A robotics start-up writes software that lets robots learn two-handed work from people. It needs its first robots in the laboratories of its users this year. Each is a fixed dual-arm upper-body humanoid with four-digit hands, on a floor stand, working at a table. Researchers will make it pick up boxes, pass them from hand to hand and handle small parts. It must also keep the space before its chest in view while the head looks elsewhere.

It runs indoors on a concrete floor that may be drilled, at 10 to 35 °C, for several hours a day, with people nearby. Users service it with hand tools. Sleeves and boxes will brush against it, so wiring should not hang in the way of the work.

The maker has a small prototype shop for machining, welding, sheet work, plastics and electronics. Regular suppliers cover casting, moulding, forging, printing, extrusion, gears, motors, circuit boards and coatings.

| Need | Target or limit |
|---|---|
| Volume | 5 a year |
| Build cost | €45,000 each; at most €5,000 of tooling in all |
| Driven axes, set by the software | 7 per arm, 16 per hand, 2 in the neck |
| Load in each closed hand, arm stretched out | 1 kg |
| Load between fingertips | 0.25 kg |
| Shoulder to fingertip | at least 600 mm |
| Arm joint speed | at least 150°/s |
| Width across the palm | at most 100 mm |
| Shoulder height, set at installation | 1,150 to 1,300 mm, in steps of 40 mm or less |
| Base on the floor | within 400 × 400 mm |
| Head turn | 70° to each side, 50° down |
| Total mass | at most 40 kg |
| Supply | 48 V DC, 1,000 W |
| Emergency stop, on the robot and at the operator | arm power off within 1 s; arms stay up, hands keep their grip |

## Design

**What a stretched arm asks of its joints**

1. **Load case.** I allow 1 kg for the shoulder link with its drive, 1 kg for the upper arm, 0.8 kg for the forearm and 1 kg for the hand, all estimates. With the payload, the level arm asks 9.81 × (1 × 0.08 + 1 × 0.18 + 0.8 × 0.37 + 1 × 0.56 + 1 × 0.58) = 17 N m at the shoulder. A level forearm asks 9.81 × (0.8 × 0.12 + 0.31 + 0.33) = 7.2 N m at the elbow. The upper-arm twist lies 22 mm further back and needs 7.2 + 9.81 × 2.8 × 0.022 = 7.8 N m. The wrist needs about 9.81 × (0.11 + 0.14) = 2.5 N m.

**Seven axes in a human outline**

2. **Shoulder.** Pitch, roll and twist meet in one point, which keeps the arm's geometry simple for the software. The pitch drives sit inside the torso. Outside it, their 80 mm depth would push the arms apart; inside, 55 mm remains between them.

3. **Shoulder drives.** I build six hollow modules from bought flat strain wave reducers and frameless motors. Pitch and roll use a 0.42 N m motor at 100 to 1, which is 42 N m before losses, behind a reducer rated at 28 N m. I use 25 N m, 50 at the peak. The twist uses 12 N m, 30 at the peak, behind a 16 N m reducer. At 180°/s the motors turn at 180 × 100 / 6 = 3,000 rpm. The 0.3 N m brakes hold 30 N m at the output. Both sizes share brake, driver board, cover and stator diameter, which keeps the stock for five robots small.

4. **Elbow.** The smaller module is 70 mm deep, and would stand across an upper arm that is only 48 mm wide over its two cheeks. A roller screw actuator between the cheeks fits instead. It pushes a crank of radius √(17² + 22²) = 27.8 mm. Its lever is 13.4 mm with the arm straight and 12.5 mm at 125°, so 1,000 N gives at least 12.5 N m. The travel needs 49 of its 52 mm stroke.

5. **Forearm and wrist.** Three bought 38 × 38 mm actuators of 4 N m give forearm twist, wrist pitch and wrist yaw. My own modules would be as deep as the whole forearm is wide, 69 mm. The price is that these small actuators have no brakes.

6. **Lengths.** 251 mm to the elbow, 200 to the wrist pitch, 42 to the yaw and 184 to the middle fingertip make 677 mm.

**Sixteen motors in a palm's width**

7. **Drives at the joints.** Tendons would lighten the fingers, but 16 of them would have to pass two wrist axes and be tensioned by hand. I put a 19 mm wide servo at each joint. Two 2 mm cheeks make a 23 mm finger. Three fingers at 30 mm pitch give an 87 mm palm.

8. **Grip.** At 0.3 N m, three fingers hook 3 × 0.3 / 0.045 = 20 N, twice the payload's weight. A pinch 85 mm from the thumb's knuckle gives 0.3 / 0.085 = 3.5 N. At a friction of 0.8 that carries 2 × 0.8 × 3.5 = 5.6 N, or 0.29 kg with a margin of two.

**A stand that may not rock**

9. **Anchors.** Both pitch drives at their peak react with 100 N m. The robot's weight resists with 35 × 9.81 × 0.18 = 62 N m on a 360 mm base, so four M10 anchors hold it. Spaced 300 mm, the pulled pair takes 100 / 0.3 = 330 N; one such anchor carries some kN in sound concrete. A base wide enough to stand free would break the floor limit.

10. **Height.** A motor lift would add cost for a setting made once. A 60 mm column in a 70 mm socket tube, with a cross bolt and eight holes at 33 mm, sets the shoulders from 1,108 to 1,339 mm. Two set screws take up the play. Under 100 N m the socket tube (I = 355,000 mm⁴) moves the shoulders 10⁵ × 722 × 912 / (210,000 × 355,000) = 0.9 mm.

**Torso, head and sight**

11. **Frame.** Four slotted posts between a floor plate and a deck carry the arms, the head and the electronics, so the shells bear only themselves and the stop button on the back. A tray holds computer and power parts; a fan draws air from slots under the torso.

12. **Head.** Two bus servos turn a hood with a depth camera, 80° to each side and 60° down. With the whole 0.7 kg head taken in the hood, the pitch needs 0.7 × 9.81 × 0.154 = 1.1 N m of the rated 1.2. A second depth camera looks through a slot in the chest.

**Materials and processes under the tooling limit**

13. **Covers.** Moulds for the shells and covers would break the €5,000 limit. Laser-sintered PA12 needs none, and allows the curved shapes and inside posts. Screw seats must be reachable in a straight line.

14. **Metal.** Flat parts are laser-cut, since a profile costs little to cut. Milling from solid is kept for parts with seats, pockets or faces in several directions. Shoulder brackets, links and wrist brackets are 7075-T6; most other aluminium is 6061-T6. Bracket, link, crank and spine each serve both arms, which halves the programs and fixtures.

**Leads through moving joints, and a stop that drops nothing**

15. **Leads.** The harness runs through all three hollow shoulder modules, so it twists there rather than bends. Loops pass elbow and forearm twist, and clips take the pull off the plugs. Each hand gets one six-core cable, and 24 V from a converter on the forearm's spine.

16. **Stop.** The button on the back and the operator's, which plugs in under the torso, work a two-channel safety relay. The computer brakes the arms; 0.5 s later the relay opens their power, and shoulder and elbow brakes close. The hands stay fed, so they keep hold.

**Making**
- Stand: sawn tube and laser-cut plate, welded and powder coated; collar, glide and cap turned.
- Frame and sheet parts: sawn profile; laser-cut floor, deck, tray, camera bar, cheeks and palm plates; neck fork and camera bracket bent.
- Joint modules: housings, shafts, cable tubes and guides turned; keyseats and flats milled.
- Elbow: pins and spacers turned.
- Circuit boards: made and fitted out by a supplier.
- Milled: shoulder plates, brackets, links, flanges, driver boxes, cranks, spines, heat sinks, wrist brackets and fingertip forks.
- Sintered: shells, covers, palms, neck and head.
- Bought: reducers, motors, brakes, actuators, servos, cameras, computer, safety parts.

**Assembly and service**
1. Anchor the base, slide in the column, bolt it and fit the cap.
2. Add floor plate, rear posts and electronics, then front posts, chest camera, deck and head.
3. Build the modules; fit the pitch modules, then the torso shells.
4. Build each arm outward, closing the shoulder covers before the upper arm goes on. At the elbow, one cheek takes both pins, then driver box, crank and actuator, then the other cheek.
5. Build the hands, bolt them on, set the zeros and close the remaining covers.

Modules unplug and come apart without heat, save for glued parts such as stator and rotor. A finger servo changes with M2 screws. The elbow actuator's rod turns on a pressed crank pin; if users can't drive it out by hand, it must become a screwed one.

**Check**

| Target | Verdict |
|---|---|
| 5 a year; tooling | no moulds or dies; tooling not costed |
| First robots this year | not shown; suppliers' lead times to be asked |
| €45,000 | not costed; this and the tooling need quotes before release; shared parts, printed covers and laser-cut plates serve it |
| Axes | met: 7, 16 and 2 |
| 1 kg in the closed hand | met by calculation: 17 of 25, 7.8 of 12 and 2.5 of 4 N m |
| 0.25 kg pinch | 0.29 kg calculated; friction to be tested |
| Reach | met, 677 mm |
| Speed | rated 180°/s or more; to be tested loaded |
| Palm | met, 87 mm |
| Shoulder height | met, 1,108 to 1,339 mm in 33 mm steps |
| Base | met, 360 mm square |
| Head | met, 80° and 60°; the pitch needs 1.1 of 1.2 N m at an estimated mass, so the head is to be weighed |
| Mass | 35 kg estimated; to be weighed |
| Supply | not shown: the 20 A fuse stands for 960 W, but the arms, run line and 12 V converter alone may draw 2 × (6.3 + 2) + 1 + 120 / 48 = 20.1 A before losses. The draw in work must be worked out, and the drives' currents capped to suit |
| Stop | power off in 0.5 s and grip kept; **missed at the forearm twists and wrists**, which sink slowly; the operator's button itself must still be added to its lead. The sinking joints need actuators with spring-applied brakes that hold the wrist's 2.5 N m with a margin; their extra length and mass must be worked into forearm, palm and load sums |
| Space before the chest in view | second camera fitted; its view through the slot to be tested |
| People nearby | not shown: at 180°/s a stretched hand moves at 0.677 × π = 2.1 m/s. A risk assessment must set speeds, forces and guards |
| Hours of work at 35 °C | fan fitted; temperatures to be tested, those of the elbow drives with covers and sleeves on |
| Wiring out of the way | **missed**: loops of leads stand open at both elbows and along the right upper arm, and leads lie bare on the backs of wrists and fingers. Loose sleeves over the elbows, elastic ones over the wrists and fabric guards on the fingers must enclose them. The elbow sleeves must turn freely on the forearms, whose twist from −30° to 210° would wring them tight; free movement is to be tested |

Trade-offs, all still open:
- If the whole supply fails, fingers, neck, forearm twists and wrists sink against their gears. A buffer battery must keep the hands gripping until someone has taken the load from them; its capacity, place and mass have to be worked out. The braked actuators will hold forearm twists and wrists; whether the neck may sink with its 0.7 kg head is for the risk assessment.
- Elbow, wrist pitch and yaw, neck and fingers have no hard stops beyond their drives' limits. Stops must be added wherever a runaway joint could hurt someone or tear its leads.
- The controller must keep thumbs off fingers and arms off the chest. Its limits for this must be written and proved.
- The right upper arm has no lower cover. Its elbow drive stays easy to reach, but its leads can be snagged. It must get the left arm's pair of covers, mirrored, with the leads laid inside, though the drive then takes longer to reach.

The model below still shows the robot without these changes. The braked actuators, the buffer battery, the operator's button, the power budget, the quotes, the risk assessment and the stops it calls for hold up its release; covers, sleeves and guards can be tried on the first robot, before it goes to a user.

design.py (build123d, millimetres) builds the pieces and their assembly, and ends with product, the parts list, where each made piece names the folder of its shop programs. Its other words: bodies: what moves as one, the first standing still; joins: how the copies of a body hold; joints: a tree, each at 0 in the pose drawn; loops: pins that close a linkage; couples: gears, screws, belts and cables; cables: drawn only; order: each copy with the way it comes from, and how far; show: about six seconds of the product at work; stands: false if it is held, hung or bolted down; mounted: what a wall, door or bench holds; yearly: how many are made in a year; spec: the ratings, loads, sizes and flows of such a product; drives: what moves each axis; tools: tool points with their payload; tolerances: datums, sizes and fits that matter, by piece. Part 1 of 5:

FILE: design.py
"""Dual-arm upper-body humanoid with two four-finger hands, on a pinned column: 7 axes an arm, 16 a hand, 2 in the neck.

Arm pieces are drawn for the left arm as it hangs: the link runs down -Z, the front is -Y, the thumb is at +X.
A joint module or actuator has its output face on z = 0 and its body below.
"""

import math
from collections import namedtuple
from functools import cache

from build123d import *


# ---------------------------------------------------------------- stand
BASE_W, BASE_T, BASE_R, ANCHOR_PITCH, ANCHOR_HOLE = 360, 10, 30, 300, 11
EDGE_BREAK = 0.5  # on the cut edges of the stand that a hand meets
SOCKET_D, SOCKET_WALL, SOCKET_Z0, SOCKET_TOP = 70, 3, 2, 722
COLLAR_D, COLLAR_Z0, COLLAR_Z1 = 78, 682, 742
COLUMN_D, COLUMN_WALL, COLUMN_Z0, COLUMN_Z1 = 60, 5, 480, 944
PIN_D, PIN_HOLE, PIN_PITCH, PIN_TOP, PIN_HOLES = 8, 8.4, 33, 866, 8
PIN_Z = PIN_TOP - 5 * PIN_PITCH  # the hole that is in use
PIN_SINK = 9.6  # deburrs a hole all round, where the tube's face falls away too
COLLAR_SCREW_Z = 708
CLAMP_Z, CLAMP_WAYS = 729, [Vector(side, 1, 0).normalized() for side in (-1, 1)]  # two set screws press the column to the front of the collar
GLIDE_SCREW_Z, GLIDE_SCREW_DEPTH = 10, 5  # above the column's foot
CAP_D, CAP_Z0, CAP_SCREW_Z, CAP_BOLT_CIRCLE = 70, 907, 924, 42

# ---------------------------------------------------------------- torso
TORSO_Z0, TORSO_Z1, SHELL_WALL = 961, 1341, 3
WAIST_HALF, CHEST_HALF, FLARE_Z0, FLARE_Z1 = 118, 123, 1160, 1222
FRONT_CROWN, FRONT_EDGE = -108, -50
CREST, CREST_Z, CREST_HALF = 4, 1210, 50  # a soft ridge across the chest
BACK_EDGE, BACK_CROWN = 59, 79
TROUGH_HALF, TROUGH_DEPTH, NECK_HOLE, ARMHOLE = 58, 8, 74, 92
SLOT_W, SLOT_H, SLOT_Z, SLOT_BEVEL = 95, 17, 1132, 1.2
SEAM = 0.3  # gap between the halves of a cover
FLOOR_Z, FLOOR_T, DECK_Z, DECK_T = 968, 8, 1318, 3
POST_W, POST_X, POST_Y = 20, 95, 46
POST_LENGTH = DECK_Z - FLOOR_Z - FLOOR_T
POSTS = [(x, y) for x in (-POST_X, POST_X) for y in (-POST_Y, POST_Y)]
SHELL_SCREW_Z, SHELL_SEAT = (1010, 1140), 112
TRAY_T, TRAY_Z0, TRAY_Z1, TRAY_SCREW_Z = 3, 1000, 1226, (1030, 1205)
TRAY_Y = POST_Y - POST_W / 2
CAMERA_BAR_T, CAMERA_BAR_Y, CAMERA_SPACER = 3, -POST_Y - POST_W / 2, 16
FAN_W, FAN_H, FAN_PITCH, FAN_AT, FAN_HOLE = 50, 15, 40, (-62, -10), 47
INLET_SLOT, INLET_PITCH, DUCT_WALL = 4, 6.6, 2  # under the fan
INLET_AT, INLET_D = (10, 50), 20
REMOTE_AT, REMOTE_THREAD, REMOTE_PITCH, REMOTE_FLANGE = (-18, 50), 16, 1.5, 4  # M12 socket for the operator's stop button or a guard switch
STOP_AT, STOP_SEAT = (0, 1270), 77
COMPUTER, COMPUTER_AT, COMPUTER_PITCH, COMPUTER_FEET = (110, 110, 72), (0, 1164), 90, 1.5
POWER_BOARD, POWER_BOARD_AT, POWER_BOARD_HOLES = (130, 80, 1.6), (12, 1052), (120, 70)
POWER_BOARD_LIFT = 8
POWER_SOCKETS = {"supply": (-12, 30), "contactor": (-40, 30), "stop": (24, 31), "remote": (9, 31), "shunt": (40, 30), "converter": (6, 11), "computer": (55, 12), "buses": (-54, 3), "neck": (-56, -13),
                 "coil": (-50, -26), "fan": (-37, -30), "right arm": (-23, -30), "left arm": (23, -30), "safety": (48, -22)}  # on the power board
CONVERTER, CONVERTER_AT, CONVERTER_PITCH = (98, 52, 22), (-22, 1172), 88
CONTACTOR_AT, CONTACTOR_PITCH = (-45, 1052), 54
SHUNT_AT, SHUNT_PITCH = (47, 1052), 62
SAFETY_RELAY, SAFETY_AT, SAFETY_PITCH = (118, 22.5, 110), (24, -46), 108  # on the floor plate
TRAY_WINDOW = (-40, 64, 1094, 1108)  # the leads change sides here
HEAD_LEADS_Y, DECK_LEADS_D, DECK_EAR = 56, 14, 40

# ---------------------------------------------------------------- arm: axes and links
SHOULDER_X, SHOULDER_Z = 168, 1273
J1_FACE, J2_FACE, J3_FACE = -60, 32, -107  # output faces, from the shoulder's centre
ELBOW_Y, ELBOW_Z = -22, -251
FOREARM_OFFSET, FOREARM, WRIST = 16, 200, 42
ARM_AXES = ("shoulder pitch", "shoulder roll", "upper-arm twist", "elbow", "forearm twist", "wrist pitch", "wrist yaw")
ARM_RANGES = ((-60, 170), (0, 130), (-90, 90), (0, 125), (-30, 210), (-70, 70), (-35, 35))  # at a forearm twist of 90 the palm faces the body
ARM_POSE = {1: (57, 29, -2, 46, 105, 4, -4), -1: (21, 27, -6, 70, 154, 21, -12)}  # 1 is the robot's left
STOP_MARGIN = 3  # the three shoulder axes and the forearm twist have hard stops this far beyond their ranges, the roll's where the hanging arm comes to the torso; the others are limited by their drives

# joint modules: a flat strain wave unit with its crossed roller bearing, and a frameless motor
Module = namedtuple("Module", "name od body bolt_circle flange output_circle pilot pitch_d stack stop_r screw")
LARGE = Module("Large", 70, 28, 62, 44, 32, 48, 50.8, 14, 24.8, 35)
MEDIUM = Module("Medium", 62, 24, 56, 38, 27, 42, 43.2, 8, 21.8, 30)
MODULE_SCREWS, RING_SEAT, RING_T, LINK_FACE, OUTPUT_PILOT = 6, 3, 6, 4, 18
STATOR_D, STATOR_BORE, ROTOR_D, ROTOR_BORE, WINDING = 50, 35, 33.8, 26, 4
HOUSING_D, HOUSING_FLANGE, HOUSING_THREAD, LEAD_HOLE, COVER_BORE = 56, 11, 8, 8.5, 53  # the hole passes the motor's two plugs
UNIT_SCREW_SEAT = -8.5  # two sunk screws make reducer and housing one unit
SHAFT_BORE, WAVE_BORE, BEARING_BORE, BEARING_D, BEARING_W, BRAKE_BORE, TARGET_BORE = 12, 17, 17, 26, 5, 16, 15
BOSS_D, BOSS_H = 30, 6  # round the rear bearing, whose outer ring slides in it
SPRING_D, SPRING_BORE, SPRING_T, SPRING_H = 25.6, 21.4, 0.3, 1.4  # wave spring, 3.2 high when free: 40 N as fitted, 32 to 48 N over the stack's 0.35 either way
SHAFT_FLATS, SHAFT_END = 14.4, -11.1  # the brake's hub slides on the flats; this and the lengths below are measured from the housing's end
SHAFT_B, SHAFT_H, SHAFT_L, SHAFT_CHAMFER, KEY_SEAT, KEY_Z = 2, 2, 8, 0.2, 1.2, 3.5  # key to DIN 6885 A, small for the thin hollow shaft; its middle lies KEY_Z in front of the housing
BULKHEAD, BRAKE_H, BRAKE_FLANGE, STANDOFF_H, STANDOFF_CIRCLE, LEAD_R = 4, 8, 2, 13, 44, 19.5
DRIVER_D, DRIVER_T, DRIVER_HOLE, DRIVER_TURN, COVER_H = 52, 1.6, 12, 30, 22.3
SOCKET_TURN, SOCKET_R, SOCKET_WINDOW, HARNESS_D = -20, 20.5, (32, 8), 4  # the harness that comes in is plugged through a window of the cover
INLET_TURNS, ONWARD_TURNS = (-28, 15), (-9, 30)  # the latching sockets for supply and signals, in and onward
ONWARD_TURN, ONWARD_R = sum(ONWARD_TURNS) / 2, 21
MOTOR_TURN, HALL_TURN, BRAKE_TURN, UPRIGHT_R = 120, 155, 240, 21.8  # the upright sockets under the board, beside the brake
TIE_Z, TIE_W, TIE_T, TIE_HEAD = -2, 3.6, 1.2, (4.6, 6.4, 6.2)
TUBE_D, TUBE_BORE, TUBE_END = 11, 8, -17.6  # the bore passes the onward harness's two flat plugs, 6 and 7.5 wide
TUBE_THREAD, TUBE_PITCH, TUBE_FRONT, TUBE_NUT_SEAT, TUBE_THREAD_END, TUBE_SEAT = 10, 0.5, -3, -5.5, -7, -9  # from the output's face
GUIDE_D, GUIDE_H, GUIDE_LIP = 14, 3.6, 1.6  # above the board
ROTOR_TRACK, OUTPUT_TRACK = 13, 9  # radii that the two encoders read: the rotor's is optical, so that the output's magnet cannot disturb it
DISC_D, DISC_HUB, DISC_SEAT, DISC_SCREW_Z, DISC_FACE = 30, 21, -7.8, -9.6, -13.3
MAGNET_D, MAGNET_BORE, MAGNET_T, MAGNET_FACE = 14, 10, 2.5, -14.4  # it passes the hubs of code disc and brake, so that it can stay on its tube
DOWEL_D, DOWEL_L, DOWEL_SLIP, DOWEL_DEPTH = 3, 8, 3.1, 5  # it is pressed into the link, and slips into the module's output
STOP_D, TRACK_W, TRACK_FLOOR = 5, 5.4, -0.5
OUTPUT_GRIP, OUTPUT_PILOT_L, MODULE_SCREW_SEAT = 9.5, 2, -0.2
HUB_BORE = 14  # passes the harness's plugs, 11 wide at most, one after the other
WEB_IN, WEB_OUT, LEG_HALF, LEG_T, LEG_R = -36, -54, 22, 12, 29  # shoulder bracket and link
HARNESS_SLOT, HARNESS_X, GROMMET_ROOM, LEG_WINDOW = 6, -46, 18, (-15, 15, -86, -60)
COVER_EARS, EAR_SEAT, COVER_SCREW_Z = [(-13, -41), (13, -41)], 2.6, (-52, -96)

# upper arm and elbow
ARM_GAP, CHEEK_T, FLANGE_T, FLANGE_SCREW_Y, FLANGE_THREAD = 38, 5, 12, 26, 12
FLANGE_Z = J3_FACE - LINK_FACE
FLANGE_DOWEL_Y = 17  # two dowels locate the first cheek; the second takes its place from the two pins that stand in the first
FLANGE_GROOVE, FLANGE_RECESS = (8, 2.4), 3  # the leads leave the twist axis over a grommet, and by the groove
LEAD_D, LEAD_GRIP, LEAD_CLAMP_T, LEAD_CLAMP_SCREWS = 1.8, 1.5, 2.5, [(-8, 20), (8, 20)]  # a clamp squeezes them there
P_CLIP_D, P_CLIP_T, P_CLIP_W, P_CLIP_REACH = 4, 1, 6, 7  # it grips four leads, or the wrist's cable
PIVOT_Y, PIVOT_Z, PIVOT_D = 10, -134, 10  # the elbow actuator's trunnion
CRANK_Y, CRANK_Z, CRANK_PIN, CRANK_HALF, CRANK_FILLET, EYE_W = 17, 22, 6, 10, 3.2, 8.8
CLEVIS_W, CLEVIS_Z = 11, 1
ELBOW_R, ELBOW_HUB_W, ELBOW_BEARING_D, ELBOW_BEARING_W, ELBOW_FLANGE = 13, 34, 22, 6, 1.5
BEARING_FLOAT = 0.3  # under the second bearing's flange
SPACER_D, SPACER_BORE, SPACER_COLLAR, SPACER_COLLAR_W = 13, 10.2, 21.7, 4
RAM_D, RAM_BODY, RAM_ROD, RAM_LUG_W = 36, 82, 10, 35.8
BUSH_WALL, TRUNNION_BUSH, EYE_BUSH = 1, (PIVOT_D, 9, 18), (CRANK_PIN, 4, 12)  # bore, length and flange
EYE_PLAY = 0.04  # the eye's bushes are sized with a mandrel after pressing, so that they turn freely on the m6 crank pin
BOX_W, BOX_FRONT, BOX_STEP, BOX_BACK, BOX_Z0, BOX_Z1 = 30, -51, -32, -24, -228, -126
BOX_NOSE_Y, BOX_NOSE_Z, BOX_FLOOR = -39, -205, 7
BOX_NOTCH_W, BOX_NOTCH_H = 12, 9
BOX_SCREW_Y, BOX_SCREW_Z = -28, (-146, -204)
CLIP_Z, CLIP_PITCH, CLIP_T = -184, 12, 2
ELBOW_DRIVE, ELBOW_DRIVE_Z, ELBOW_DRIVE_PITCH = (22, 11, 66), -168, 58
DRIVE_PLUG, DRIVE_PLUG_DEPTH, DRIVE_PLUG_PITCH, DRIVE_WINDOW = (4.5, 11, 12), 4, 34, (7, 17)  # two sockets in each side of the drive, behind windows of the box
LOWER_SCREWS = [(-14, -158), (-14, -192), (6, -156), (4, -182)]  # of the lower cover, front half first
ARM_POST_H, BUNDLE_AT, BUNDLE_D = 14, (29, 26, -230), 4  # on the bare right arm: a standoff in the outer cheek, and a tie round the leads that go to the forearm

# forearm and wrist
WRIST_D, WRIST_L, WRIST_OUTPUT_CIRCLE, WRIST_REAR_CIRCLE, WRIST_PILOT = 38, 38, 20, 30, 10  # actuator
J5_SEAT, SEAT_T, WRIST_PILOT_L, REAR_PILOT_L = -25, 7, 1.5, 1
J5_FACE = J5_SEAT - WRIST_L
WRIST_PLATE, SPINE_T, SPINE_HALF, SPINE_HUB_T = 5, 10, 13, 7
SPINE_X = -WRIST_L / 2 - WRIST_PLATE
SINK_W, SINK_H, SINK_Z0, SINK_Z1, SINK_SCREW_Z = 28, 23, -134, -48, (-76, -126)
SINK_SEAT, SINK_THREAD, SINK_POCKET = 3.2, 6.5, (17, 18, 41)  # the pocket saves weight
TONGUE_W, TONGUE_IN, TONGUE_TOP, RIB_OUT, RIB_H = 14, WRIST_D / 2 + 0.5, J5_SEAT - 0.5, 23.5, 4.5  # the twist's hard stops: a tongue of the spine meets a rib under the crank
TONGUE_CLIP, CRANK_NOTCH, CRANK_NOTCH_W = (SPINE_X, P_CLIP_REACH / 2, -31), (17.5, 40), 6  # the twist's loop runs from a notch of the crank (radius, angle) to a clip on the tongue
BRICK, BRICK_PINS, BRICK_Z, GAP_PAD, GAP_PAD_FREE = (22.9, 33, 12.2), (15.24, 27.94), -102, 0.8, 1  # DOSA sixteenth brick
BRICK_PIN, BRICK_OUTPUT_PIN, BRICK_OUTPUTS = (1, 2, 1.3), (1.57, 2.4, 1.8), (4, 8)  # pin, shoulder and hole in the board; DOSA's two output pins are thicker
FOREARM_BOARD, FOREARM_BOARD_HOLES = (-18, 18, -55, 25, 1.6), (18, 42)  # from the brick's middle
FOREARM_SOCKETS = {"in": (0, -29.5), "pitch": (0, -39.5), "hand": (0, -49.5)}
WRIST_CABLE_D, WRIST_CABLE_GRIP = 4.2, 3.7
FOREARM_POSTS = [(-7.5, -172), (7.5, -172)]

# covers: rows of (z, half width, half depth, middle in y, fullness)
COVER_WALL = 2.2
SHOULDER_DOME, SHOULDER_RIM = (42, 60), -109
SHOULDER_ROWS = [(-14, 41.5, 60, 0, 2.8), (-32, 40.3, 59.6, 0.3, 2.8), (-52, 38.8, 59, 0.8, 2.8), (-72, 37.8, 58.3, 1.3, 2.8), (-91, 37.2, 57.6, 1.7, 2.8), (SHOULDER_RIM, 37, 57, 2, 2.8)]
SHOULDER_CHEEK, SHOULDER_CUT, ARMPIT = -23.5, -41, -54
SEAM_SCREW, SEAM_TAB = (-37.3, -2, -64), -35.5  # at the armpit a screw holds the front half on a tab of the rear one
LOWER_ROWS = [(-110.5, 37, 57, 2, 2.8), (-142, 36.5, 54, -1, 2.8), (-174, 35.5, 50.5, -4.5, 2.8), (-206, 34, 46, -8.5, 2.8), (-238, 32, 41, -12, 2.8)]
LOWER_SPLIT = -4
FOREARM_ROWS = [(-31, 24.5, 25, 0, 2.1), (-46, 31, 31.8, 0, 2.2), (-61, 33.7, 34.1, 0, 2.2), (-76, 34.5, 34.5, 0, 2.3), (-91, 34.5, 34, 0, 2.4), (-106, 34.1, 33.1, 0, 2.5),
                (-121, 33.4, 32, 0, 2.6), (-136, 32.4, 30.8, 0, 2.7), (-151, 31.2, 29.5, 0, 2.9), (-166, 29.9, 28.2, 0, 3.1), (-181, 28.5, 27, 0, 3.3)]
FOREARM_SPLIT, WINDOW_HALF, WINDOW_Z0, WINDOW_Z1, WINDOW_RIM, WINDOW_SINK, SCALLOP_Z = -8, 14, -167, -112, 3.5, 0.7, -168

# ---------------------------------------------------------------- hand: origin on the yaw axis, fingers down -Z, palm toward -Y
FINGER_W, FINGER_CHEEK_T, PHALANX, TIP = 23, 2, 31, 31  # a link is a servo's case between two cheeks, which stand on the horns of the servo before
SERVO_W, SERVO_TAIL = FINGER_W - 2 * FINGER_CHEEK_T, 21
SERVO_PITCH, SERVO_SIDE_Z, SERVO_FACE_Z, SERVO_THREAD = 12, 14.5, 18, 3.5  # pairs of M2 threads in each horn, in the case's sides, and in its front and back
SERVO_PAD, HORN_D, HORN_PROUD = 10.5, 16, 0.5
POCKET_PLAY, SINTER_LEAD_IN, ROOT_WALL = 0.5, 0.6, 3  # round a servo in sintered nylon
PLUG, PLUG_DEPTH, PLUG_X, PLUG_Z = (3.4, 6, 4.2), 2, 2.7, 10.5
BRIDGE_Z0, BRIDGE_Z1, BRIDGE_HALF = -12.2, -10.2, 8  # of the fingertip's fork
PAD_W, PAD_FACE, PAD_BACK, PAD_GAP, PAD_WALL = 18, -10, 6, 0.8, 2.5  # the cap stands clear of the fork, so that all that it feels passes through its core
CORE_SCREWS = [(-4, -2), (4, -2)]
FINGER_PITCH, FINGER_Z, MIDDLE_LEAD = 30, -57, 3
FINGER_ROOTS = {"index": (FINGER_PITCH, 0, FINGER_Z), "middle": (0, 0, FINGER_Z - MIDDLE_LEAD), "ring": (-FINGER_PITCH, 0, FINGER_Z)}
THUMB_ROOT = (32.5, -10, -20)
PALM_HALF, HEEL_R, PALM_FACE, PALM_BACK, PALM_END, BACK_COVER_T = 43, 22, -13, 22, -67, 3.6
HEEL_RISE, HEEL_Z0, HEEL_Z1 = 3.4, -46, -14  # the back cover rises toward the wrist
PALM_PLATE_T, PALM_EARS, PALM_EAR_R, INSERT_D, INSERT_L = 3, [(-20, -14.5), (-10, -22), (10, -22), (20, -14.5)], 4.5, 4, 5
PALM_TRAY, HUB_BOARD, HUB_BOARD_AT, HUB_BOARD_HOLES = 12, (66, 24, 1.2), (0, 14.4, -52), [(-12.5, -8), (12.5, -8)]
HUB_INLET, HUB_SOCKETS = (0, -7), [(x, -8.4) for x in (-28.2, -20, 20, 28.2)]  # one for each digit; all open sideways, toward the wrist
HUB_YAW = (0, 7.2)  # the yaw actuator's socket
BACK_SCREWS, BACK_NOTCH = [(-38.5, -62), (38.5, -62), (-27.5, -21), (33, -12)], (38, -22)  # the cover steps in over the thumb's root
FINGER_AXES, THUMB_AXES = ("spread", "knuckle", "middle joint", "tip joint"), ("swing", "knuckle", "middle joint", "tip joint")
ROOT_RANGES, BEND_RANGE = {"index": (-5, 30), "middle": (-15, 20), "ring": (-20, 15), "thumb": (0, 112)}, (-10, 90)
HAND_POSE = {1: {"index": (20, 12, 0, 0), "middle": (14, 12, 0, 0), "ring": (5, 12, 0, 0), "thumb": (35, 21, 0, 0)},
             -1: {"index": (12, 26, 46, 14), "middle": (12, 26, 46, 14), "ring": (12, 26, 46, 14), "thumb": (106, 0, 0, 5)}}

# ---------------------------------------------------------------- neck and head: origin on the pitch axis, head level
NECK_Z, NECK_POSE, NECK_RANGES = 1344, (40, 46), ((-80, 80), (-20, 60))  # yaw to the robot's right, pitch down
NECK_SERVO_W, NECK_SERVO_T, NECK_SERVO_TAIL, NECK_HORN, NECK_HORN_CIRCLE = 35, 30, 46, 4, 16
NECK_SERVO_HOLES = [(x, y) for x in (-11, 11) for y in (28, 41)]
IDLER_PLAY = 0.4  # a servo's idler slides on its stub: it is pushed in to enter the fork, and its screws draw it out
NECK_SERVO_L = NECK_SERVO_W + 2 * NECK_HORN + IDLER_PLAY
FORK_T, FORK_R, FORK_BEND = 2, 18, 2
FORK_Z = DECK_Z + NECK_HORN - NECK_Z
HEAD_W, HEAD_T, HEAD_FRONT, HEAD_REAR, HEAD_Z, HEAD_R, HEAD_WALL, BEZEL_T = 154, 60, -112, 40, 157, 22, 2.5, 9
HEAD_FLOOR = HEAD_Z - HEAD_T / 2
HEAD_SCREWS = [(x, y) for x in (-27, 27) for y in (-16, 12)]
HEAD_CAMERA, HEAD_CAMERA_PITCH, HEAD_CAMERA_Y = (124, 29, 26), 95, -83
CHEST_CAMERA, CHEST_CAMERA_PITCH = (99, 23, 20), 45
BRACKET_T, BRACKET_BEND, BRACKET_HALF, BRACKET_END, BRACKET_BAR, HEAD_LEADS_D = 3, 3, 36, 22, 18, 20
USB_SHELL, USB_GRIP, USB_WINDOW = (8.25, 2.4, 6.65), (12, 6.4, 22), (14, 8.4)  # USB-C
BEZEL_SCREWS = [(-46, -96), (46, -96)]
BEZEL_NUB_X, BEZEL_NUB_D = 42, 6  # on the window's lower edge

# ---------------------------------------------------------------- standard parts
PITCH = {2: 0.4, 2.5: 0.45, 3: 0.5, 4: 0.7, 5: 0.8, 6: 1, 8: 1.25}
CLEARANCE = {2: 2.4, 2.5: 2.9, 3: 3.4, 4: 4.5, 5: 5.5, 6: 6.6, 8: 9}
COUNTERBORE = {2: 4.4, 2.5: 5, 3: 6, 4: 7.5, 5: 9.5}
SMALL_THREAD = 7  # depth of a blind M2.5
HEADS = {"ISO4762": {2: (3.8, 2), 2.5: (4.5, 2.5), 3: (5.5, 3), 4: (7, 4), 5: (8.5, 5), 6: (10, 6), 8: (13, 8)},
         "ISO7380": {2.5: (4.7, 1.4), 3: (5.7, 1.65), 4: (7.6, 2.2), 5: (9.5, 2.75), 6: (10.5, 3.3)},
         "ISO10642": {2: (4.48, 1.24), 2.5: (5.6, 1.55), 3: (6.72, 1.86)},
         "TAPPING": {2.2: (4.2, 1.8), 2.9: (5.5, 2.4)}}
FIT, PIN_PLAY, BOND, LEAD_IN = 0.03, 0.02, 0.05, 0.4  # play of a pilot and of a pivot pin, glue gap, chamfer
PRESS, BEARING_PRESS, BEARING_SLIP = 0.02, 0.01, 0.02  # interference of a pin and of a thin bearing, and play of a ring that is set in retaining compound

X, Y, Z = Vector(1, 0, 0), Vector(0, 1, 0), Vector(0, 0, 1)
STANDING = (Align.CENTER, Align.CENTER, Align.MIN)
CUT = Mode.SUBTRACT


# ================================================================ features
def circle_of(d, count, first=0, z=0):
    """Places on a bolt circle about Z."""
    turns = [math.radians(first + k * 360 / count) for k in range(count)]
    return [(d / 2 * math.cos(t), d / 2 * math.sin(t), z) for t in turns]


def grid(middle, across, along):
    return [(middle[0] + u * across / 2, middle[1] + v * along / 2) for u in (-1, 1) for v in (-1, 1)]


def pair(middle, across):
    return [(middle[0] + u * across / 2, middle[1]) for u in (-1, 1)]


def frame(origin, z_dir, x_dir=None):
    return Location(Plane(origin=origin, z_dir=z_dir, x_dir=x_dir))


def rods(places, way, d, length, mode=Mode.ADD, at=Location()):
    with Locations(*[at * frame(p, way) for p in places]):
        Cylinder(d / 2, length, align=STANDING, mode=mode)


def holes(places, way, d, depth, at=Location()):
    rods(places, way, d, depth, CUT, at)


def tapped(places, way, d, depth, at=Location()):
    """Blind threads, drilled three pitches deeper."""
    holes(places, way, d, depth, at)
    holes(places, way, d - PITCH[d], depth + 3 * PITCH[d], at)


def counterbored(places, way, d, seat, depth, at=Location()):
    holes(places, way, COUNTERBORE[d], seat, at)
    holes(places, way, CLEARANCE[d], depth, at)


def countersunk(places, way, d, depth, at=Location()):
    head = HEADS["ISO10642"][d][0]
    with Locations(*[at * frame(p, way) for p in places]):
        Cone(head / 2, CLEARANCE[d] / 2, (head - CLEARANCE[d]) / 2, align=STANDING, mode=CUT)
    holes(places, way, CLEARANCE[d], depth, at)


def spigot(place, way, d, length, at=Location()):
    """A pilot with a lead-in at its end."""
    rods([place], way, d - FIT, length - LEAD_IN, at=at)
    with Locations(at * frame(Vector(place) + way * (length - LEAD_IN), way)):
        Cone((d - FIT) / 2, (d - FIT) / 2 - LEAD_IN, LEAD_IN, align=STANDING)


def lead_in(place, way, d, at=Location()):
    with Locations(at * frame(place, way)):
        Cone(d / 2 + LEAD_IN, d / 2 - LEAD_IN, 2 * LEAD_IN, align=STANDING, mode=CUT)


def block(xs, ys, zs, mode=Mode.ADD, at=Location()):
    with Locations(at * Pos(min(xs), min(ys), min(zs))):
        Box(*(abs(b - a) for a, b in (xs, ys, zs)), align=(Align.MIN,) * 3, mode=mode)


def outline(*corners):
    """A sketch through corners (u, v) or (u, v, radius)."""
    with BuildSketch() as sketch:
        Polygon(*[c[:2] for c in corners], align=None)
        for u, v, radius in (c for c in corners if len(c) == 3):
            fillet(sketch.vertices().sort_by_distance((u, v, 0))[0], radius)
    return sketch.sketch


def rounded(u0, u1, v0, v1, radius):
    return outline((u0, v0, radius), (u1, v0, radius), (u1, v1, radius), (u0, v1, radius))


def wrapped(*circles):
    """A sketch drawn taut round circles (u, v, radius) and corners (u, v), taken anticlockwise."""
    circles = [(Vector(c[0], c[1]), c[2] if len(c) == 3 else 0) for c in circles]
    normals = []
    for (a, ra), (b, rb) in zip(circles, circles[1:] + circles[:1]):
        normals.append((b - a).normalized().rotate(Axis.Z, -math.degrees(math.acos((ra - rb) / (b - a).length))))
    edges = []
    for k, (a, ra) in enumerate(circles):
        (b, rb), before, after = circles[(k + 1) % len(circles)], normals[k - 1], normals[k]
        if ra:
            edges.append(Edge.make_tangent_arc(a + before * ra, Z.cross(before), a + after * ra))
        edges.append(Edge.make_line(a + after * ra, b + after * rb))
    return Face(Wire(edges))


def prism(sketch, axis, span, mode=Mode.ADD, at=Location()):
    """Extrudes a sketch over a span along X (drawn in y, z), Y (in x, z) or Z (in x, y)."""
    low, high = sorted(span)
    plane = {"X": Plane.YZ.offset(low), "Y": Plane.XZ.offset(-high), "Z": Plane.XY.offset(low)}[axis]
    place = at * plane.location
    extrude(place * sketch, high - low, dir=Plane(place).z_dir, mode=mode)


def turned(*profile, mode=Mode.ADD):
    """Revolves a section of (diameter, z) about Z."""
    revolve(Plane.XZ * outline(*[(p[0] / 2, *p[1:]) for p in profile]), Axis.Z, mode=mode)


def ring(outer, inner, z0, z1, mode=Mode.ADD):
    turned((inner, z0), (outer, z0), (outer, z1), (inner, z1), mode=mode)


def smooth(rows, wall=0.0, mode=Mode.ADD):
    """Lofts a cover through its rows; with a wall, the room inside it, which runs out past both ends."""
    sections = []
    for k, (z, half_x, half_y, y, fullness) in enumerate(rows):
        z += 0.3 * bool(wall) * ((k == 0) - (k == len(rows) - 1))
        turns = [math.radians(7.5 + 15 * i) for i in range(24)]
        radii = [(abs(math.cos(t)) ** fullness + abs(math.sin(t)) ** fullness) ** (-1 / fullness) for t in turns]
        points = [((half_x - wall) * r * math.cos(t), y + (half_y - wall) * r * math.sin(t), z) for t, r in zip(turns, radii)]
        sections.append(Face(Wire([Edge.make_spline(points, periodic=True, parameters=list(range(25)))])))
    loft(sections, mode=mode)


def thread(d, start, way, depth):
    return {"male": False, "d": d, "pitch": PITCH[d], "from": list(start), "to": list(Vector(start) + way * depth)}


# ================================================================ standard parts
@cache
def make_screw(kind, d, length):
    head, height = HEADS[kind][d]
    tip = [(0, -length), (0.76 * d, -length), (d, -length + 0.12 * d)]
    with BuildPart() as screw:
        if kind == "ISO10642":
            turned(*tip, (d, -height), (head, 0), (0, 0))
        elif kind == "ISO4762":
            turned(*tip, (d, 0), (head, 0), (head, 0.9 * height), (head - 0.2 * height, height), (0, height))
        else:
            turned(*tip, (d, 0), (head, 0), (head, 0.2 * height), (0.8 * head, 0.65 * height), (0.5 * head, height), (0, height))
        with BuildSketch(Plane.XY.offset(0 if kind == "ISO10642" else height)):
            RegularPolygon((0.42 if kind == "ISO4762" else 0.3) * d, 6, major_radius=False)
        extrude(amount=-0.55 * height, mode=CUT)
    return screw.part


@cache
def make_set_screw(d, length):
    with BuildPart() as screw:
        turned((0, -length), (0.85 * d, -length), (d, 0.075 * d - length), (d, 0), (0, 0))
        with BuildSketch():
            RegularPolygon(d / 4, 6, major_radius=False)
        extrude(amount=-0.4 * d, mode=CUT)
    return screw.part


@cache
def make_dowel(d, length):
    with BuildPart() as dowel:
        Cylinder(d / 2, length, align=STANDING)
        chamfer(dowel.edges().filter_by(GeomType.CIRCLE), 0.1 * d)
    return dowel.part


@cache
def make_ring(outer, inner, height):
    """A washer, spacer or bearing ring, standing on z = 0."""
    with BuildPart() as part:
        ring(outer, inner, 0, height)
    return part.part


@cache
def make_grommet(hole, wall):
    """Its flange lies on z = 0; its sleeve lines the hole below, and holds there by two barbs."""
    barbs = [corner for z in (-0.7 * wall, -0.3 * wall) for corner in ((hole - 0.1, z - 0.8), (hole + 0.5, z), (hole - 0.1, z))]
    with BuildPart() as grommet:
        turned((hole - 1.2, -wall), (hole - 0.1, -wall), *barbs, (hole - 0.1, 0), (hole + 3, 0), (hole + 3, 0.6), (hole + 2, 1), (hole - 0.4, 1), (hole - 1.2, 0.6))
    return grommet.part


@cache
def make_nut(d, across, height, insert=0):
    with BuildPart() as nut:
        with BuildSketch():
            RegularPolygon(across / 2, 6, major_radius=False)
            Circle(d / 2, mode=CUT)
        extrude(amount=height)
        if insert:
            turned((d, height), (0.94 * across, height), (0.8 * across, height + insert), (d, height + insert))
    return nut.part


@cache
def make_standoff(d, height, across):
    with BuildPart() as standoff:
        with BuildSketch():
            RegularPolygon(across / 2, 6, major_radius=False)
        extrude(amount=height)
        rods([(0, 0, 0)], -Z, d, 6)
        holes([(0, 0, height)], -Z, d, 6)
    return standoff.part


@cache
def make_slot_nut(d):
    """For a 20 mm profile with a 6 mm slot; z = 0 is the profile's face. A sprung ball bears on the slot's floor, so that the nut stays where it is put."""
    with BuildPart() as nut:
        prism(outline((-2.9, -0.6), (-2.9, -1.8), (-5, -1.8), (-5, -3.2), (-2.8, -5.2), (2.8, -5.2), (5, -3.2), (5, -1.8), (2.9, -1.8), (2.9, -0.6)), "X", (-5, 8))
        with Locations((5.5, 0, -4.6)):
            Sphere(1.5)
        holes([(0, 0, 0)], -Z, d, 6)
    return nut.part


@cache
def make_bush(bore, length, flange, play):
    """Its flange lies on z = 0, its body below."""
    outside, end = bore + 2 * BUSH_WALL, BUSH_WALL - length
    with BuildPart() as bush:
        turned((bore + play, end), (outside - 0.4, end), (outside, end + 0.6), (outside, 0), (flange, 0), (flange, BUSH_WALL), (bore + play, BUSH_WALL, 0.9))
    return bush.part


P_CLIP_H = P_CLIP_D / 2 + P_CLIP_T


def make_p_clip():
    """Drawn shut, with its screw on the origin; what it holds runs along Y."""
    with BuildPart() as clip:
        prism(wrapped((0, 0, P_CLIP_W / 2), (P_CLIP_REACH, -P_CLIP_W / 2), (P_CLIP_REACH, P_CLIP_W / 2)), "Z", (0, 2 * P_CLIP_T))
        rods([(P_CLIP_REACH, -P_CLIP_W / 2, P_CLIP_H)], Y, 2 * P_CLIP_H, P_CLIP_W)
        holes([(P_CLIP_REACH, -P_CLIP_W / 2, P_CLIP_H)], Y, P_CLIP_D, P_CLIP_W)
        holes([(0, 0, 0)], Z, 3.2, 2 * P_CLIP_T)
    return clip.part


def make_shaft_key():
    with BuildPart() as key:
        with BuildSketch():
            SlotOverall(SHAFT_L, SHAFT_B)
        extrude(amount=SHAFT_H)
        chamfer(key.faces().sort_by(Axis.Z)[0].edges() + key.faces().sort_by(Axis.Z)[-1].edges(), SHAFT_CHAMFER)
    return key.part


def make_insert():
    with BuildPart() as insert:
        ring(INSERT_D, 3, -INSERT_L, 0)
    return insert.part


# ================================================================ stand
ANCHORS = grid((0, 0), ANCHOR_PITCH, ANCHOR_PITCH)


def make_base_plate(broken=True):
    with BuildPart() as plate:
        prism(rounded(-BASE_W / 2, BASE_W / 2, -BASE_W / 2, BASE_W / 2, BASE_R), "Z", (0, BASE_T))
        holes(ANCHORS, Z, ANCHOR_HOLE, BASE_T)  # four M10 anchors
        if broken:
            chamfer(plate.faces().filter_by(Plane.XY).edges(), EDGE_BREAK)
        holes([(0, 0, 0)], Z, SOCKET_D + 0.4, BASE_T)
    return plate.part


def make_socket_tube():
    with BuildPart() as tube:
        ring(SOCKET_D, SOCKET_D - 2 * SOCKET_WALL, SOCKET_Z0, SOCKET_TOP)
        holes([(0, -SOCKET_D, PIN_Z)], Y, PIN_HOLE, 2 * SOCKET_D)
        holes([(-SOCKET_D, 0, COLLAR_SCREW_Z)], X, 3, 2 * SOCKET_D)  # M3
    return tube.part


COLLAR_OUTSIDE = [(COLLAR_D - 2, COLLAR_Z0), (COLLAR_D, COLLAR_Z0 + 1), (COLLAR_D, COLLAR_Z1 - 6), (COLLAR_D - 6, COLLAR_Z1)]
COLLAR_INSIDE = [(SOCKET_D + 1.2, COLLAR_Z0), (SOCKET_D + 0.2, COLLAR_Z0 + 0.5), (SOCKET_D + 0.2, SOCKET_TOP), (COLUMN_D + 0.6, SOCKET_TOP), (COLUMN_D + 0.6, COLLAR_Z1)]


def make_column_collar():
    with BuildPart() as collar:
        turned(*COLLAR_OUTSIDE, *COLLAR_INSIDE[::-1])
        holes([(0, -COLLAR_D, PIN_Z)], Y, CLEARANCE[PIN_D], 2 * COLLAR_D)
        holes([(-COLLAR_D, 0, COLLAR_SCREW_Z)], X, CLEARANCE[3], 2 * COLLAR_D)
        for way in CLAMP_WAYS:
            holes([Z * CLAMP_Z], way, 8, COLLAR_D)  # M8
    return collar.part


def pin_mouths(way):
    return [way * COLUMN_D / 2 + Z * (PIN_TOP - k * PIN_PITCH) for k in range(PIN_HOLES)]


def make_column():
    with BuildPart() as column:
        ring(COLUMN_D, COLUMN_D - 2 * COLUMN_WALL, COLUMN_Z0, COLUMN_Z1)
        for way in (Y, -Y):
            holes(pin_mouths(way), -way, PIN_HOLE, COLUMN_D / 2)
            with Locations(*[frame(p + way, -way) for p in pin_mouths(way)]):
                Cone(PIN_SINK / 2 + 1, PIN_SINK / 2 - 1, 2, align=STANDING, mode=CUT)
        for way in (X, Y):
            holes([Z * CAP_SCREW_Z - way * COLUMN_D], way, 5, 2 * COLUMN_D)  # M5
        holes([(-COLUMN_D, 0, COLUMN_Z0 + GLIDE_SCREW_Z)], X, 4, 2 * COLUMN_D)  # M4
    return column.part


GLIDE_D, GLIDE_PLUG = SOCKET_D - 2 * SOCKET_WALL - 0.4, COLUMN_D - 2 * COLUMN_WALL - 0.4
GLIDE_OUTSIDE = [(GLIDE_PLUG - 2, 20), (GLIDE_PLUG, 18), (GLIDE_PLUG, 0), (GLIDE_D, 0), (GLIDE_D, -11), (GLIDE_D - 2, -12)]


def make_column_glide():
    """Plugs the column's foot and guides it in the socket tube"""
    with BuildPart() as glide:
        turned((0, GLIDE_OUTSIDE[0][1]), *GLIDE_OUTSIDE, (0, GLIDE_OUTSIDE[-1][1]))
        for way in (X, -X):
            holes([way * GLIDE_PLUG / 2 + Z * GLIDE_SCREW_Z], -way, CLEARANCE[4], GLIDE_SCREW_DEPTH)  # two set screws seat in here
    return glide.part


CAP_OUTSIDE = [(CAP_D - 2, CAP_Z0), (CAP_D, CAP_Z0 + 1), (CAP_D, FLOOR_Z - 0.5), (CAP_D - 1, FLOOR_Z)]
CAP_INSIDE = [(COLUMN_D + 1.2, CAP_Z0), (COLUMN_D + 0.2, CAP_Z0 + 0.5), (COLUMN_D + 0.2, COLUMN_Z1), (22, COLUMN_Z1), (22, FLOOR_Z)]


def make_column_cap():
    with BuildPart() as cap:
        turned(*CAP_OUTSIDE, *CAP_INSIDE[::-1])
        holes(circle_of(CAP_BOLT_CIRCLE, 4, 45, FLOOR_Z), -Z, 8, FLOOR_Z - COLUMN_Z1)  # M8
        for way in (X, Y, -X, -Y):
            holes([Z * CAP_SCREW_Z + way * CAP_D / 2], -way, CLEARANCE[5], 6)
    return cap.part


# ================================================================ torso frame and what it carries
POST_SLOT = [(10, -3.1), (8.2, -3.1), (8.2, -5.5), (6.5, -5.5), (3.9, -2.9), (3.9, 2.9), (6.5, 5.5), (8.2, 5.5), (8.2, 3.1), (10, 3.1)]
POST_OUTLINE = [(round(u * c - v * s, 2), round(u * s + v * c, 2)) for c, s in ((1, 0), (0, 1), (-1, 0), (0, -1)) for u, v in [*POST_SLOT, (10, 9.4), (9.4, 10)]]
POST_CORE, POST_THREAD = 4.2, 14


def make_frame_post():
    """20 x 20 profile with 6 mm slots, tapped M5 at both ends."""
    with BuildPart() as post:
        prism(outline(*POST_OUTLINE), "Z", (0, POST_LENGTH))
        holes([(0, 0, 0)], Z, POST_CORE, POST_LENGTH)
        holes([(0, 0, 0), (0, 0, POST_LENGTH - POST_THREAD)], Z, 5, POST_THREAD)
    return post.part


def frame_outline():
    x, y = POST_X + POST_W / 2, POST_Y + POST_W / 2
    return outline((-x, -y, 4), (x, -y, 4), (x, y, 4), (55, y, 20), (35, y + 12, 20), (-35, y + 12, 20), (-55, y, 20), (-x, y, 4))


def make_floor_plate():
    with BuildPart() as plate:
        prism(frame_outline(), "Z", (0, FLOOR_T))
        holes(circle_of(CAP_BOLT_CIRCLE, 4, 45), Z, CLEARANCE[8], FLOOR_T)
        holes(POSTS, Z, CLEARANCE[5], FLOOR_T)
        holes([INLET_AT], Z, INLET_D + 0.4, FLOOR_T)
        holes([REMOTE_AT], Z, REMOTE_THREAD, FLOOR_T)  # M16 x 1.5
        holes([FAN_AT], Z, FAN_HOLE, FLOOR_T)
        holes(grid(FAN_AT, FAN_PITCH, FAN_PITCH), Z, 4, FLOOR_T)  # M4
        holes(pair(SAFETY_AT, SAFETY_PITCH), Z, 3, FLOOR_T)  # M3
        prism(rounded(40, 78, -32, 26, 8), "Z", (0, FLOOR_T), CUT)
    return plate.part


def make_deck_plate():
    with BuildPart() as plate:
        prism(frame_outline(), "Z", (0, DECK_T))
        ear = POST_X + POST_W / 2 + PLATE_T
        prism(rounded(-ear, ear, -DECK_EAR, DECK_EAR, 3), "Z", (0, DECK_T))  # the shoulder plates butt under these ears
        holes(POSTS, Z, CLEARANCE[5], DECK_T)
        holes([(0, 0)], Z, 24, DECK_T)
        holes([(0, HEAD_LEADS_Y)], Z, DECK_LEADS_D, DECK_T)
        countersunk([(x, y, DECK_T) for x, y in NECK_SERVO_HOLES], -Z, 2.5, DECK_T)
        for side in (-1, 1):
            prism(rounded(*sorted((side * 36, side * 80)), -38, 38, 8), "Z", (0, DECK_T), CUT)
    return plate.part


TRAY_THREADS = [*grid(POWER_BOARD_AT, *POWER_BOARD_HOLES), *pair(CONVERTER_AT, CONVERTER_PITCH), *pair(CONTACTOR_AT, CONTACTOR_PITCH), *pair(SHUNT_AT, SHUNT_PITCH)]
TRAY_SCREWS = [(x, z) for x in (-POST_X, POST_X) for z in TRAY_SCREW_Z]


def make_electronics_tray():
    """Drawn flat: its y is the height above the floor, its z points to the front."""
    with BuildPart() as tray:
        prism(rounded(-POST_X - 9, POST_X + 9, TRAY_Z0, TRAY_Z1, 5), "Z", (0, TRAY_T))
        holes(TRAY_SCREWS, Z, CLEARANCE[4], TRAY_T)
        holes(grid(COMPUTER_AT, COMPUTER_PITCH, COMPUTER_PITCH), Z, CLEARANCE[3], TRAY_T)
        holes(TRAY_THREADS, Z, 3, TRAY_T)  # M3
        prism(rounded(*TRAY_WINDOW, 5), "Z", (0, TRAY_T), CUT)
    return tray.part


def make_camera_bar():
    with BuildPart() as bar:
        prism(rounded(-POST_X - 7, POST_X + 7, -10, 10, 4), "Z", (0, CAMERA_BAR_T))
        holes(pair((0, 0), 2 * POST_X), Z, CLEARANCE[4], CAMERA_BAR_T)
        holes(pair((0, 0), CHEST_CAMERA_PITCH), Z, CLEARANCE[3], CAMERA_BAR_T)
        usb_window(Pos(usb_socket(CHEST_CAMERA_PITCH), 0), CAMERA_BAR_T)
    return bar.part


def usb_socket(pitch):
    return pitch / 2 - 14.5


def usb_window(at, thick):
    width, height = USB_WINDOW
    prism(rounded(-width / 2, width / 2, -height / 2, height / 2, 2), "Z", (0, thick), CUT, at)


def usb_shell(shrink=0.0):
    width, height, _ = USB_SHELL
    return rounded(shrink - width / 2, width / 2 - shrink, shrink - height / 2, height / 2 - shrink, 1.1 - shrink)


def make_usb_plug():
    width, height, length = USB_GRIP
    with BuildPart() as plug:
        prism(usb_shell(), "Z", (0, USB_SHELL[2]))
        prism(rounded(-width / 2, width / 2, -height / 2, height / 2, 2.5), "Z", (-length, 0))
    return plug.part


def make_camera(size, pitch):
    """Stands on its back, with two M3 threads there, and looks along +Z."""
    width, height, depth = size
    with BuildPart() as camera:
        with BuildSketch():
            SlotOverall(width, height)
        extrude(amount=depth)
        holes([(k * width, 0, depth) for k in (-0.38, -0.12, 0.1, 0.38)], -Z, 0.42 * height, 0.8)  # lenses and projector
        holes(pair((0, 0), pitch), Z, 3, 5)
        prism(usb_shell(PRESS), "Z", (0, 7), CUT, Pos(usb_socket(pitch), 0))
    return camera.part


def make_computer():
    width, height, depth = COMPUTER
    with BuildPart() as computer:
        prism(rounded(-width / 2, width / 2, -height / 2, height / 2, 6), "Z", (COMPUTER_FEET, depth))
        rods(grid((0, 0), COMPUTER_PITCH, COMPUTER_PITCH), Z, 8, COMPUTER_FEET)
        holes([(0, 0, depth)], -Z, 70, 3)  # fan inlet
        with GridLocations(8, 1, 11, 1), Locations((0, height / 2, 45)):
            Box(4, 8, 36, mode=CUT)  # outlet between the fins
        with GridLocations(1, 18, 1, 4), Locations((-width / 2, 0, 14), (width / 2, 0, 14)):
            Box(12, 13, 7, mode=CUT)  # power, CAN, USB and Ethernet sockets
        holes(grid((0, 0), COMPUTER_PITCH, COMPUTER_PITCH), Z, 3, 7)
    return computer.part


UNIT_LUG = 2.5


def make_flanged_unit(size, pitch):
    """A cased unit with a lug at each end and a row of terminals along each side."""
    length, width, height = size
    with BuildPart() as unit:
        prism(rounded(-length / 2, length / 2, -width / 2, width / 2, 3), "Z", (0, UNIT_LUG))
        prism(rounded(5 - pitch / 2, pitch / 2 - 5, -width / 2, width / 2, 2), "Z", (UNIT_LUG, height))
        holes(pair((0, 0), pitch), Z, CLEARANCE[3], UNIT_LUG)
        with GridLocations(8, 1, 4, 1), Locations((0, width / 2, height / 2), (0, -width / 2, height / 2)):
            Box(5, 6, 5, mode=CUT)
    return unit.part


def make_power_board():
    length, width, thick = POWER_BOARD
    with BuildPart() as board:
        block((-length / 2, length / 2), (-width / 2, width / 2), (0, thick))
        holes(grid((0, 0), *POWER_BOARD_HOLES), Z, 3.2, thick)
    return board.part


def make_fan():
    """Frame and rotor as one"""
    with BuildPart() as fan:
        prism(rounded(-FAN_W / 2, FAN_W / 2, -FAN_W / 2, FAN_W / 2, 4), "Z", (0, FAN_H))
        ring(FAN_HOLE, 25, 0, FAN_H, CUT)
        with Locations((0, 0, FAN_H - 2.2)), PolarLocations(18, 3, 45):
            Box(13, 2, 2.2, align=STANDING)  # struts
        with Locations((0, 0, 6)), PolarLocations(16.8, 7):
            Box(11, 12, 0.9, rotation=(50, 0, 0))  # blades
        holes(grid((0, 0), FAN_PITCH, FAN_PITCH), Z, 4.3, FAN_H)
    return fan.part


def make_remote_socket():
    """Its flange seats on z = 0, and the plug comes from above."""
    with BuildPart() as socket:
        turned((0, -19), (7, -19), (7, -15), (REMOTE_THREAD, -15), (REMOTE_THREAD, 0), (20, 0), (20, REMOTE_FLANGE), (12, REMOTE_FLANGE), (12, -5), (8.4, -5), (8.4, 3), (0, 3))
    return socket.part


def make_remote_plug():
    """Its threaded ring ends on z = 0."""
    with BuildPart() as plug:
        turned((0, 8), (8.7, 8), (8.7, 0), (12, 0), (12, 8.5), (20, 8.5), (20, 22.5), (19, 22.5), (19, 44), (13, 55), (0, 55))
    return plug.part


def make_inlet_socket():
    with BuildPart() as socket:
        turned((14, -12), (INLET_D, -12), (INLET_D, FLOOR_T), (25, FLOOR_T), (25, FLOOR_T + 2), (16, FLOOR_T + 2), (16, FLOOR_T + 9), (0, FLOOR_T + 9), (0, -2), (14, -2))
    return socket.part


def make_inlet_plug():
    with BuildPart() as plug:
        turned((0, -2), (13.9, -2), (13.9, -12), (INLET_D, -12), (INLET_D, -5), (23, -5), (23, -17), (18, -19), (18, -34), (14, -44), (0, -44))
    return plug.part


def make_stop_switch():
    with BuildPart() as switch:
        turned((0, -28), (15, -28), (15, -10), (16, -10), (16, 0), (20, 0), (20, 5), (13.2, 5), (13.2, -1), (0, -1))
    return switch.part


def make_stop_button():
    with BuildPart() as button:
        turned((0, 3.2), (13.1, 3.2), (13.1, 13), (30, 13), (30, 27, 7), (0, 27))
    return button.part


def make_stop_nut():
    with BuildPart() as nut:
        ring(20, 16, -7, -3)
    return nut.part


# ================================================================ torso shells
def torso_section(z, wall):
    rise = min(max((z - FLARE_Z0) / (FLARE_Z1 - FLARE_Z0), 0), 1)
    half = WAIST_HALF + (CHEST_HALF - WAIST_HALF) * rise * rise * (3 - 2 * rise) - wall
    front, back = FRONT_EDGE + 0.6 * wall, BACK_EDGE - 0.7 * wall
    crest = CREST * math.cos(math.pi / 2 * min(abs(z - CREST_Z) / CREST_HALF, 1)) ** 2
    with BuildSketch(Plane.XY.offset(z)) as section:
        with BuildLine():
            ThreePointArc((-half, front), (0, FRONT_CROWN - crest + wall), (half, front))
            Line((half, front), (half, back))
            ThreePointArc((half, back), (0, BACK_CROWN - wall), (-half, back))
            Line((-half, back), (-half, front))
        make_face()
        fillet(section.vertices(), 6 - wall)
    return section.sketch.face()

@cache
def torso_skin(wall):
    """The torso's outside, or the room inside it, with the trough for the neck across its top."""
    low, high, floor = TORSO_Z0 + wall, TORSO_Z1 - wall, TORSO_Z1 - TROUGH_DEPTH - wall
    half = TROUGH_HALF + 0.4 * wall
    with BuildPart() as skin:
        loft([torso_section(low + (high - low) * k / 18, wall) for k in range(19)])
        prism(outline((-half - 1, high + 1), (TROUGH_DEPTH - half, floor), (half - TROUGH_DEPTH, floor), (half + 1, high + 1)), "Y", (-150, 150), CUT)
    return skin.part


def torso_half(way):
    """What chest and back share; way is -1 for the chest."""
    add(torso_skin(0))
    add(torso_skin(SHELL_WALL), mode=CUT)
    floor = TORSO_Z0 + SHELL_WALL
    rods([(*FAN_AT, floor)], Z, FAN_HOLE + 2 * DUCT_WALL, FLOOR_Z - SEAM - floor)  # a duct, so that the fan draws outside air only
    holes([(*FAN_AT, floor)], Z, FAN_HOLE, FLOOR_Z - floor)
    with BuildSketch() as slots:
        for row in range(-3, 4):
            with Locations((FAN_AT[0], FAN_AT[1] + row * INLET_PITCH)):
                SlotOverall(INLET_SLOT + 2 * math.sqrt((FAN_HOLE / 2 - 0.6 * INLET_SLOT) ** 2 - (row * INLET_PITCH) ** 2), INLET_SLOT)
    prism(slots.sketch, "Z", (TORSO_Z0 - 1, floor), CUT)
    block((-150, 150), (way * SEAM / 2, -way * 150), (900, 1400), CUT)
    for side in (-1, 1):
        places = [(side * (POST_X + POST_W / 2), way * POST_Y, z) for z in SHELL_SCREW_Z]
        rods(places, X * side, 12, WAIST_HALF - 1.5 - POST_X - POST_W / 2)
        holes(places, X * side, CLEARANCE[4], 20)
        holes([(side * SHELL_SEAT, *p[1:]) for p in places], X * side, 8.4, 20)
    holes([(-150, 0, SHOULDER_Z)], X, ARMHOLE, 300)
    holes([(0, 0, TORSO_Z1 - 20)], Z, NECK_HOLE, 30)
    holes([(0, 0, TORSO_Z0 - 1)], Z, CAP_D + 2, 10)


def make_chest_shell():
    with BuildPart() as shell:
        torso_half(-1)
        with BuildSketch(Plane.XZ.offset(80)):
            with Locations((0, SLOT_Z)):
                SlotOverall(SLOT_W, SLOT_H)
        extrude(amount=40, mode=CUT)
        chest = min((face for face in shell.faces() if face.inner_wires()), key=lambda face: face.center().Y)
        chamfer(chest.inner_wires().sort_by(SortBy.LENGTH)[-1].edges(), SLOT_BEVEL)
    return shell.part


def make_back_shell():
    with BuildPart() as shell:
        torso_half(1)
        x, z = STOP_AT
        rods([(x, STOP_SEAT - 3, z)], Y, 36, 3.5)
        holes([(x, STOP_SEAT, z)], Y, 32, 10)
        holes([(x, 60, z)], Y, 16.2, 30)
        block((REMOTE_AT[0] - 13, INLET_AT[0] + 14), (0, INLET_AT[1] + 15), (TORSO_Z0 - 1, TORSO_Z0 + 5), CUT)
        block((-7, 7), (0, HEAD_LEADS_Y + 7), (TORSO_Z1 - 14, TORSO_Z1), CUT)
        with BuildSketch(Plane.XZ.offset(-55)):  # air outlets
            with Locations((-58, z), (58, z)), GridLocations(1, 9, 1, 7):
                SlotOverall(50, 4)
        extrude(amount=-30, mode=CUT)
    return shell.part


# ================================================================ joint modules
def stack_end(m):
    """Where the stator seats; all behind it is alike in both sizes."""
    return -(m.body + 7 + m.stack)


def housing_end(m):
    return stack_end(m) - WINDING - 1 - BULKHEAD


def bolt_circle(m, z):
    return circle_of(m.bolt_circle, MODULE_SCREWS, 30, z)


def unit_screws(m, z):
    return circle_of(m.bolt_circle, 2, 0, z)


def output_circle(m, z):
    return circle_of(m.output_circle, MODULE_SCREWS, 30, z)


def make_output_outer_ring(m):
    """With the crossed rollers and the lip seal."""
    bore = m.flange + 0.2
    with BuildPart() as part:
        turned((bore, -0.5), (m.pilot - 0.8, -0.5), (m.pilot, -0.9), (m.pilot, -RING_SEAT), (m.od, -RING_SEAT), (m.od, -11.5), (bore, -11.5), (bore, -10.5), (bore - 3, -9), (bore, -7.5))
        holes(bolt_circle(m, 0), -Z, CLEARANCE[3], 12)
        counterbored(unit_screws(m, 0), -Z, 2.5, -UNIT_SCREW_SEAT, 12)
    return part.part


def make_output_inner_ring(m):
    with BuildPart() as part:
        turned((TUBE_THREAD + FIT, TUBE_NUT_SEAT), (OUTPUT_PILOT, TUBE_NUT_SEAT), (OUTPUT_PILOT, -LEAD_IN), (OUTPUT_PILOT + 2 * LEAD_IN, 0), (m.flange, 0), (m.flange, -7.4), (m.flange - 3.2, -9), (m.flange, -10.6),
               (m.flange, -12), (24, -12), (24, TUBE_SEAT), (TUBE_THREAD + FIT, TUBE_SEAT))
        holes(output_circle(m, 0), -Z, 4, 8)
        holes([(m.output_circle / 2, 0, 0)], -Z, DOWEL_SLIP, DOWEL_DEPTH)
    return part.part


def make_flexspline(m):
    with BuildPart() as cup:
        turned((24, -12), (m.pitch_d - 0.2, -12), (m.pitch_d - 0.2, 2 - m.body), (m.pitch_d - 1.4, 2 - m.body), (m.pitch_d - 1.4, -13), (24, -13))
    return cup.part


def make_circular_spline(m):
    with BuildPart() as spline:
        turned((m.pitch_d + 3, -11.5), (m.od, -11.5), (m.od, -m.body), (STATOR_D, -m.body), (STATOR_D, -m.body - 1.6), (STATOR_D - 0.8, -m.body - 2), (22.2, -m.body - 2), (22.2, 1 - m.body),
               (m.pitch_d, 1 - m.body), (m.pitch_d, 9 - m.body), (m.pitch_d + 3, 9 - m.body))
        holes(bolt_circle(m, 0), -Z, CLEARANCE[3], m.body)
        holes(unit_screws(m, 0), -Z, CLEARANCE[2.5], m.body)
    return spline.part


def make_wave_generator(m):
    """With the input bearing at its nose."""
    with BuildPart() as wave:
        turned((13, -9.5), (23.9, -9.5), (23.9, -12.5), (22, -12.5), (22, 9 - m.body), (m.pitch_d - 1.6, 9 - m.body), (m.pitch_d - 1.6, 2.5 - m.body), (22, 2.5 - m.body), (22, -m.body - 3),
               (WAVE_BORE + 2 * LEAD_IN, -m.body - 3), (WAVE_BORE, LEAD_IN - m.body - 3), (WAVE_BORE, 12 - m.body), (13, 12 - m.body))
        block((0, WAVE_BORE / 2 + 1), (-SHAFT_B / 2, SHAFT_B / 2), (-m.body - 3, 8 - m.body), CUT)  # keyway
    return wave.part


MOTOR_LEADS = circle_of(2 * LEAD_R, 1, MOTOR_TURN)[0][:2]


def housing_profile(m):
    face, end, seat = -m.body, housing_end(m), stack_end(m)
    outside = [(m.od - 1, face), (m.od, face - 0.5), (m.od, face - HOUSING_FLANGE), (HOUSING_D, face - HOUSING_FLANGE), (HOUSING_D, end + 2), (COVER_BORE - 0.4, end + 2), (COVER_BORE - 0.4, end + 0.5), (COVER_BORE - 1.4, end)]
    inside = [(STATOR_D + FIT + 2 * LEAD_IN, face), (STATOR_D + FIT, face - LEAD_IN), (STATOR_D + FIT, seat), (STATOR_D - 2, seat), (STATOR_D - 2, end + BOSS_H),
              (BEARING_D + 0.6, end + BOSS_H), (BEARING_D + BEARING_SLIP, end + BOSS_H - 0.3), (BEARING_D + BEARING_SLIP, end)]
    return outside, inside
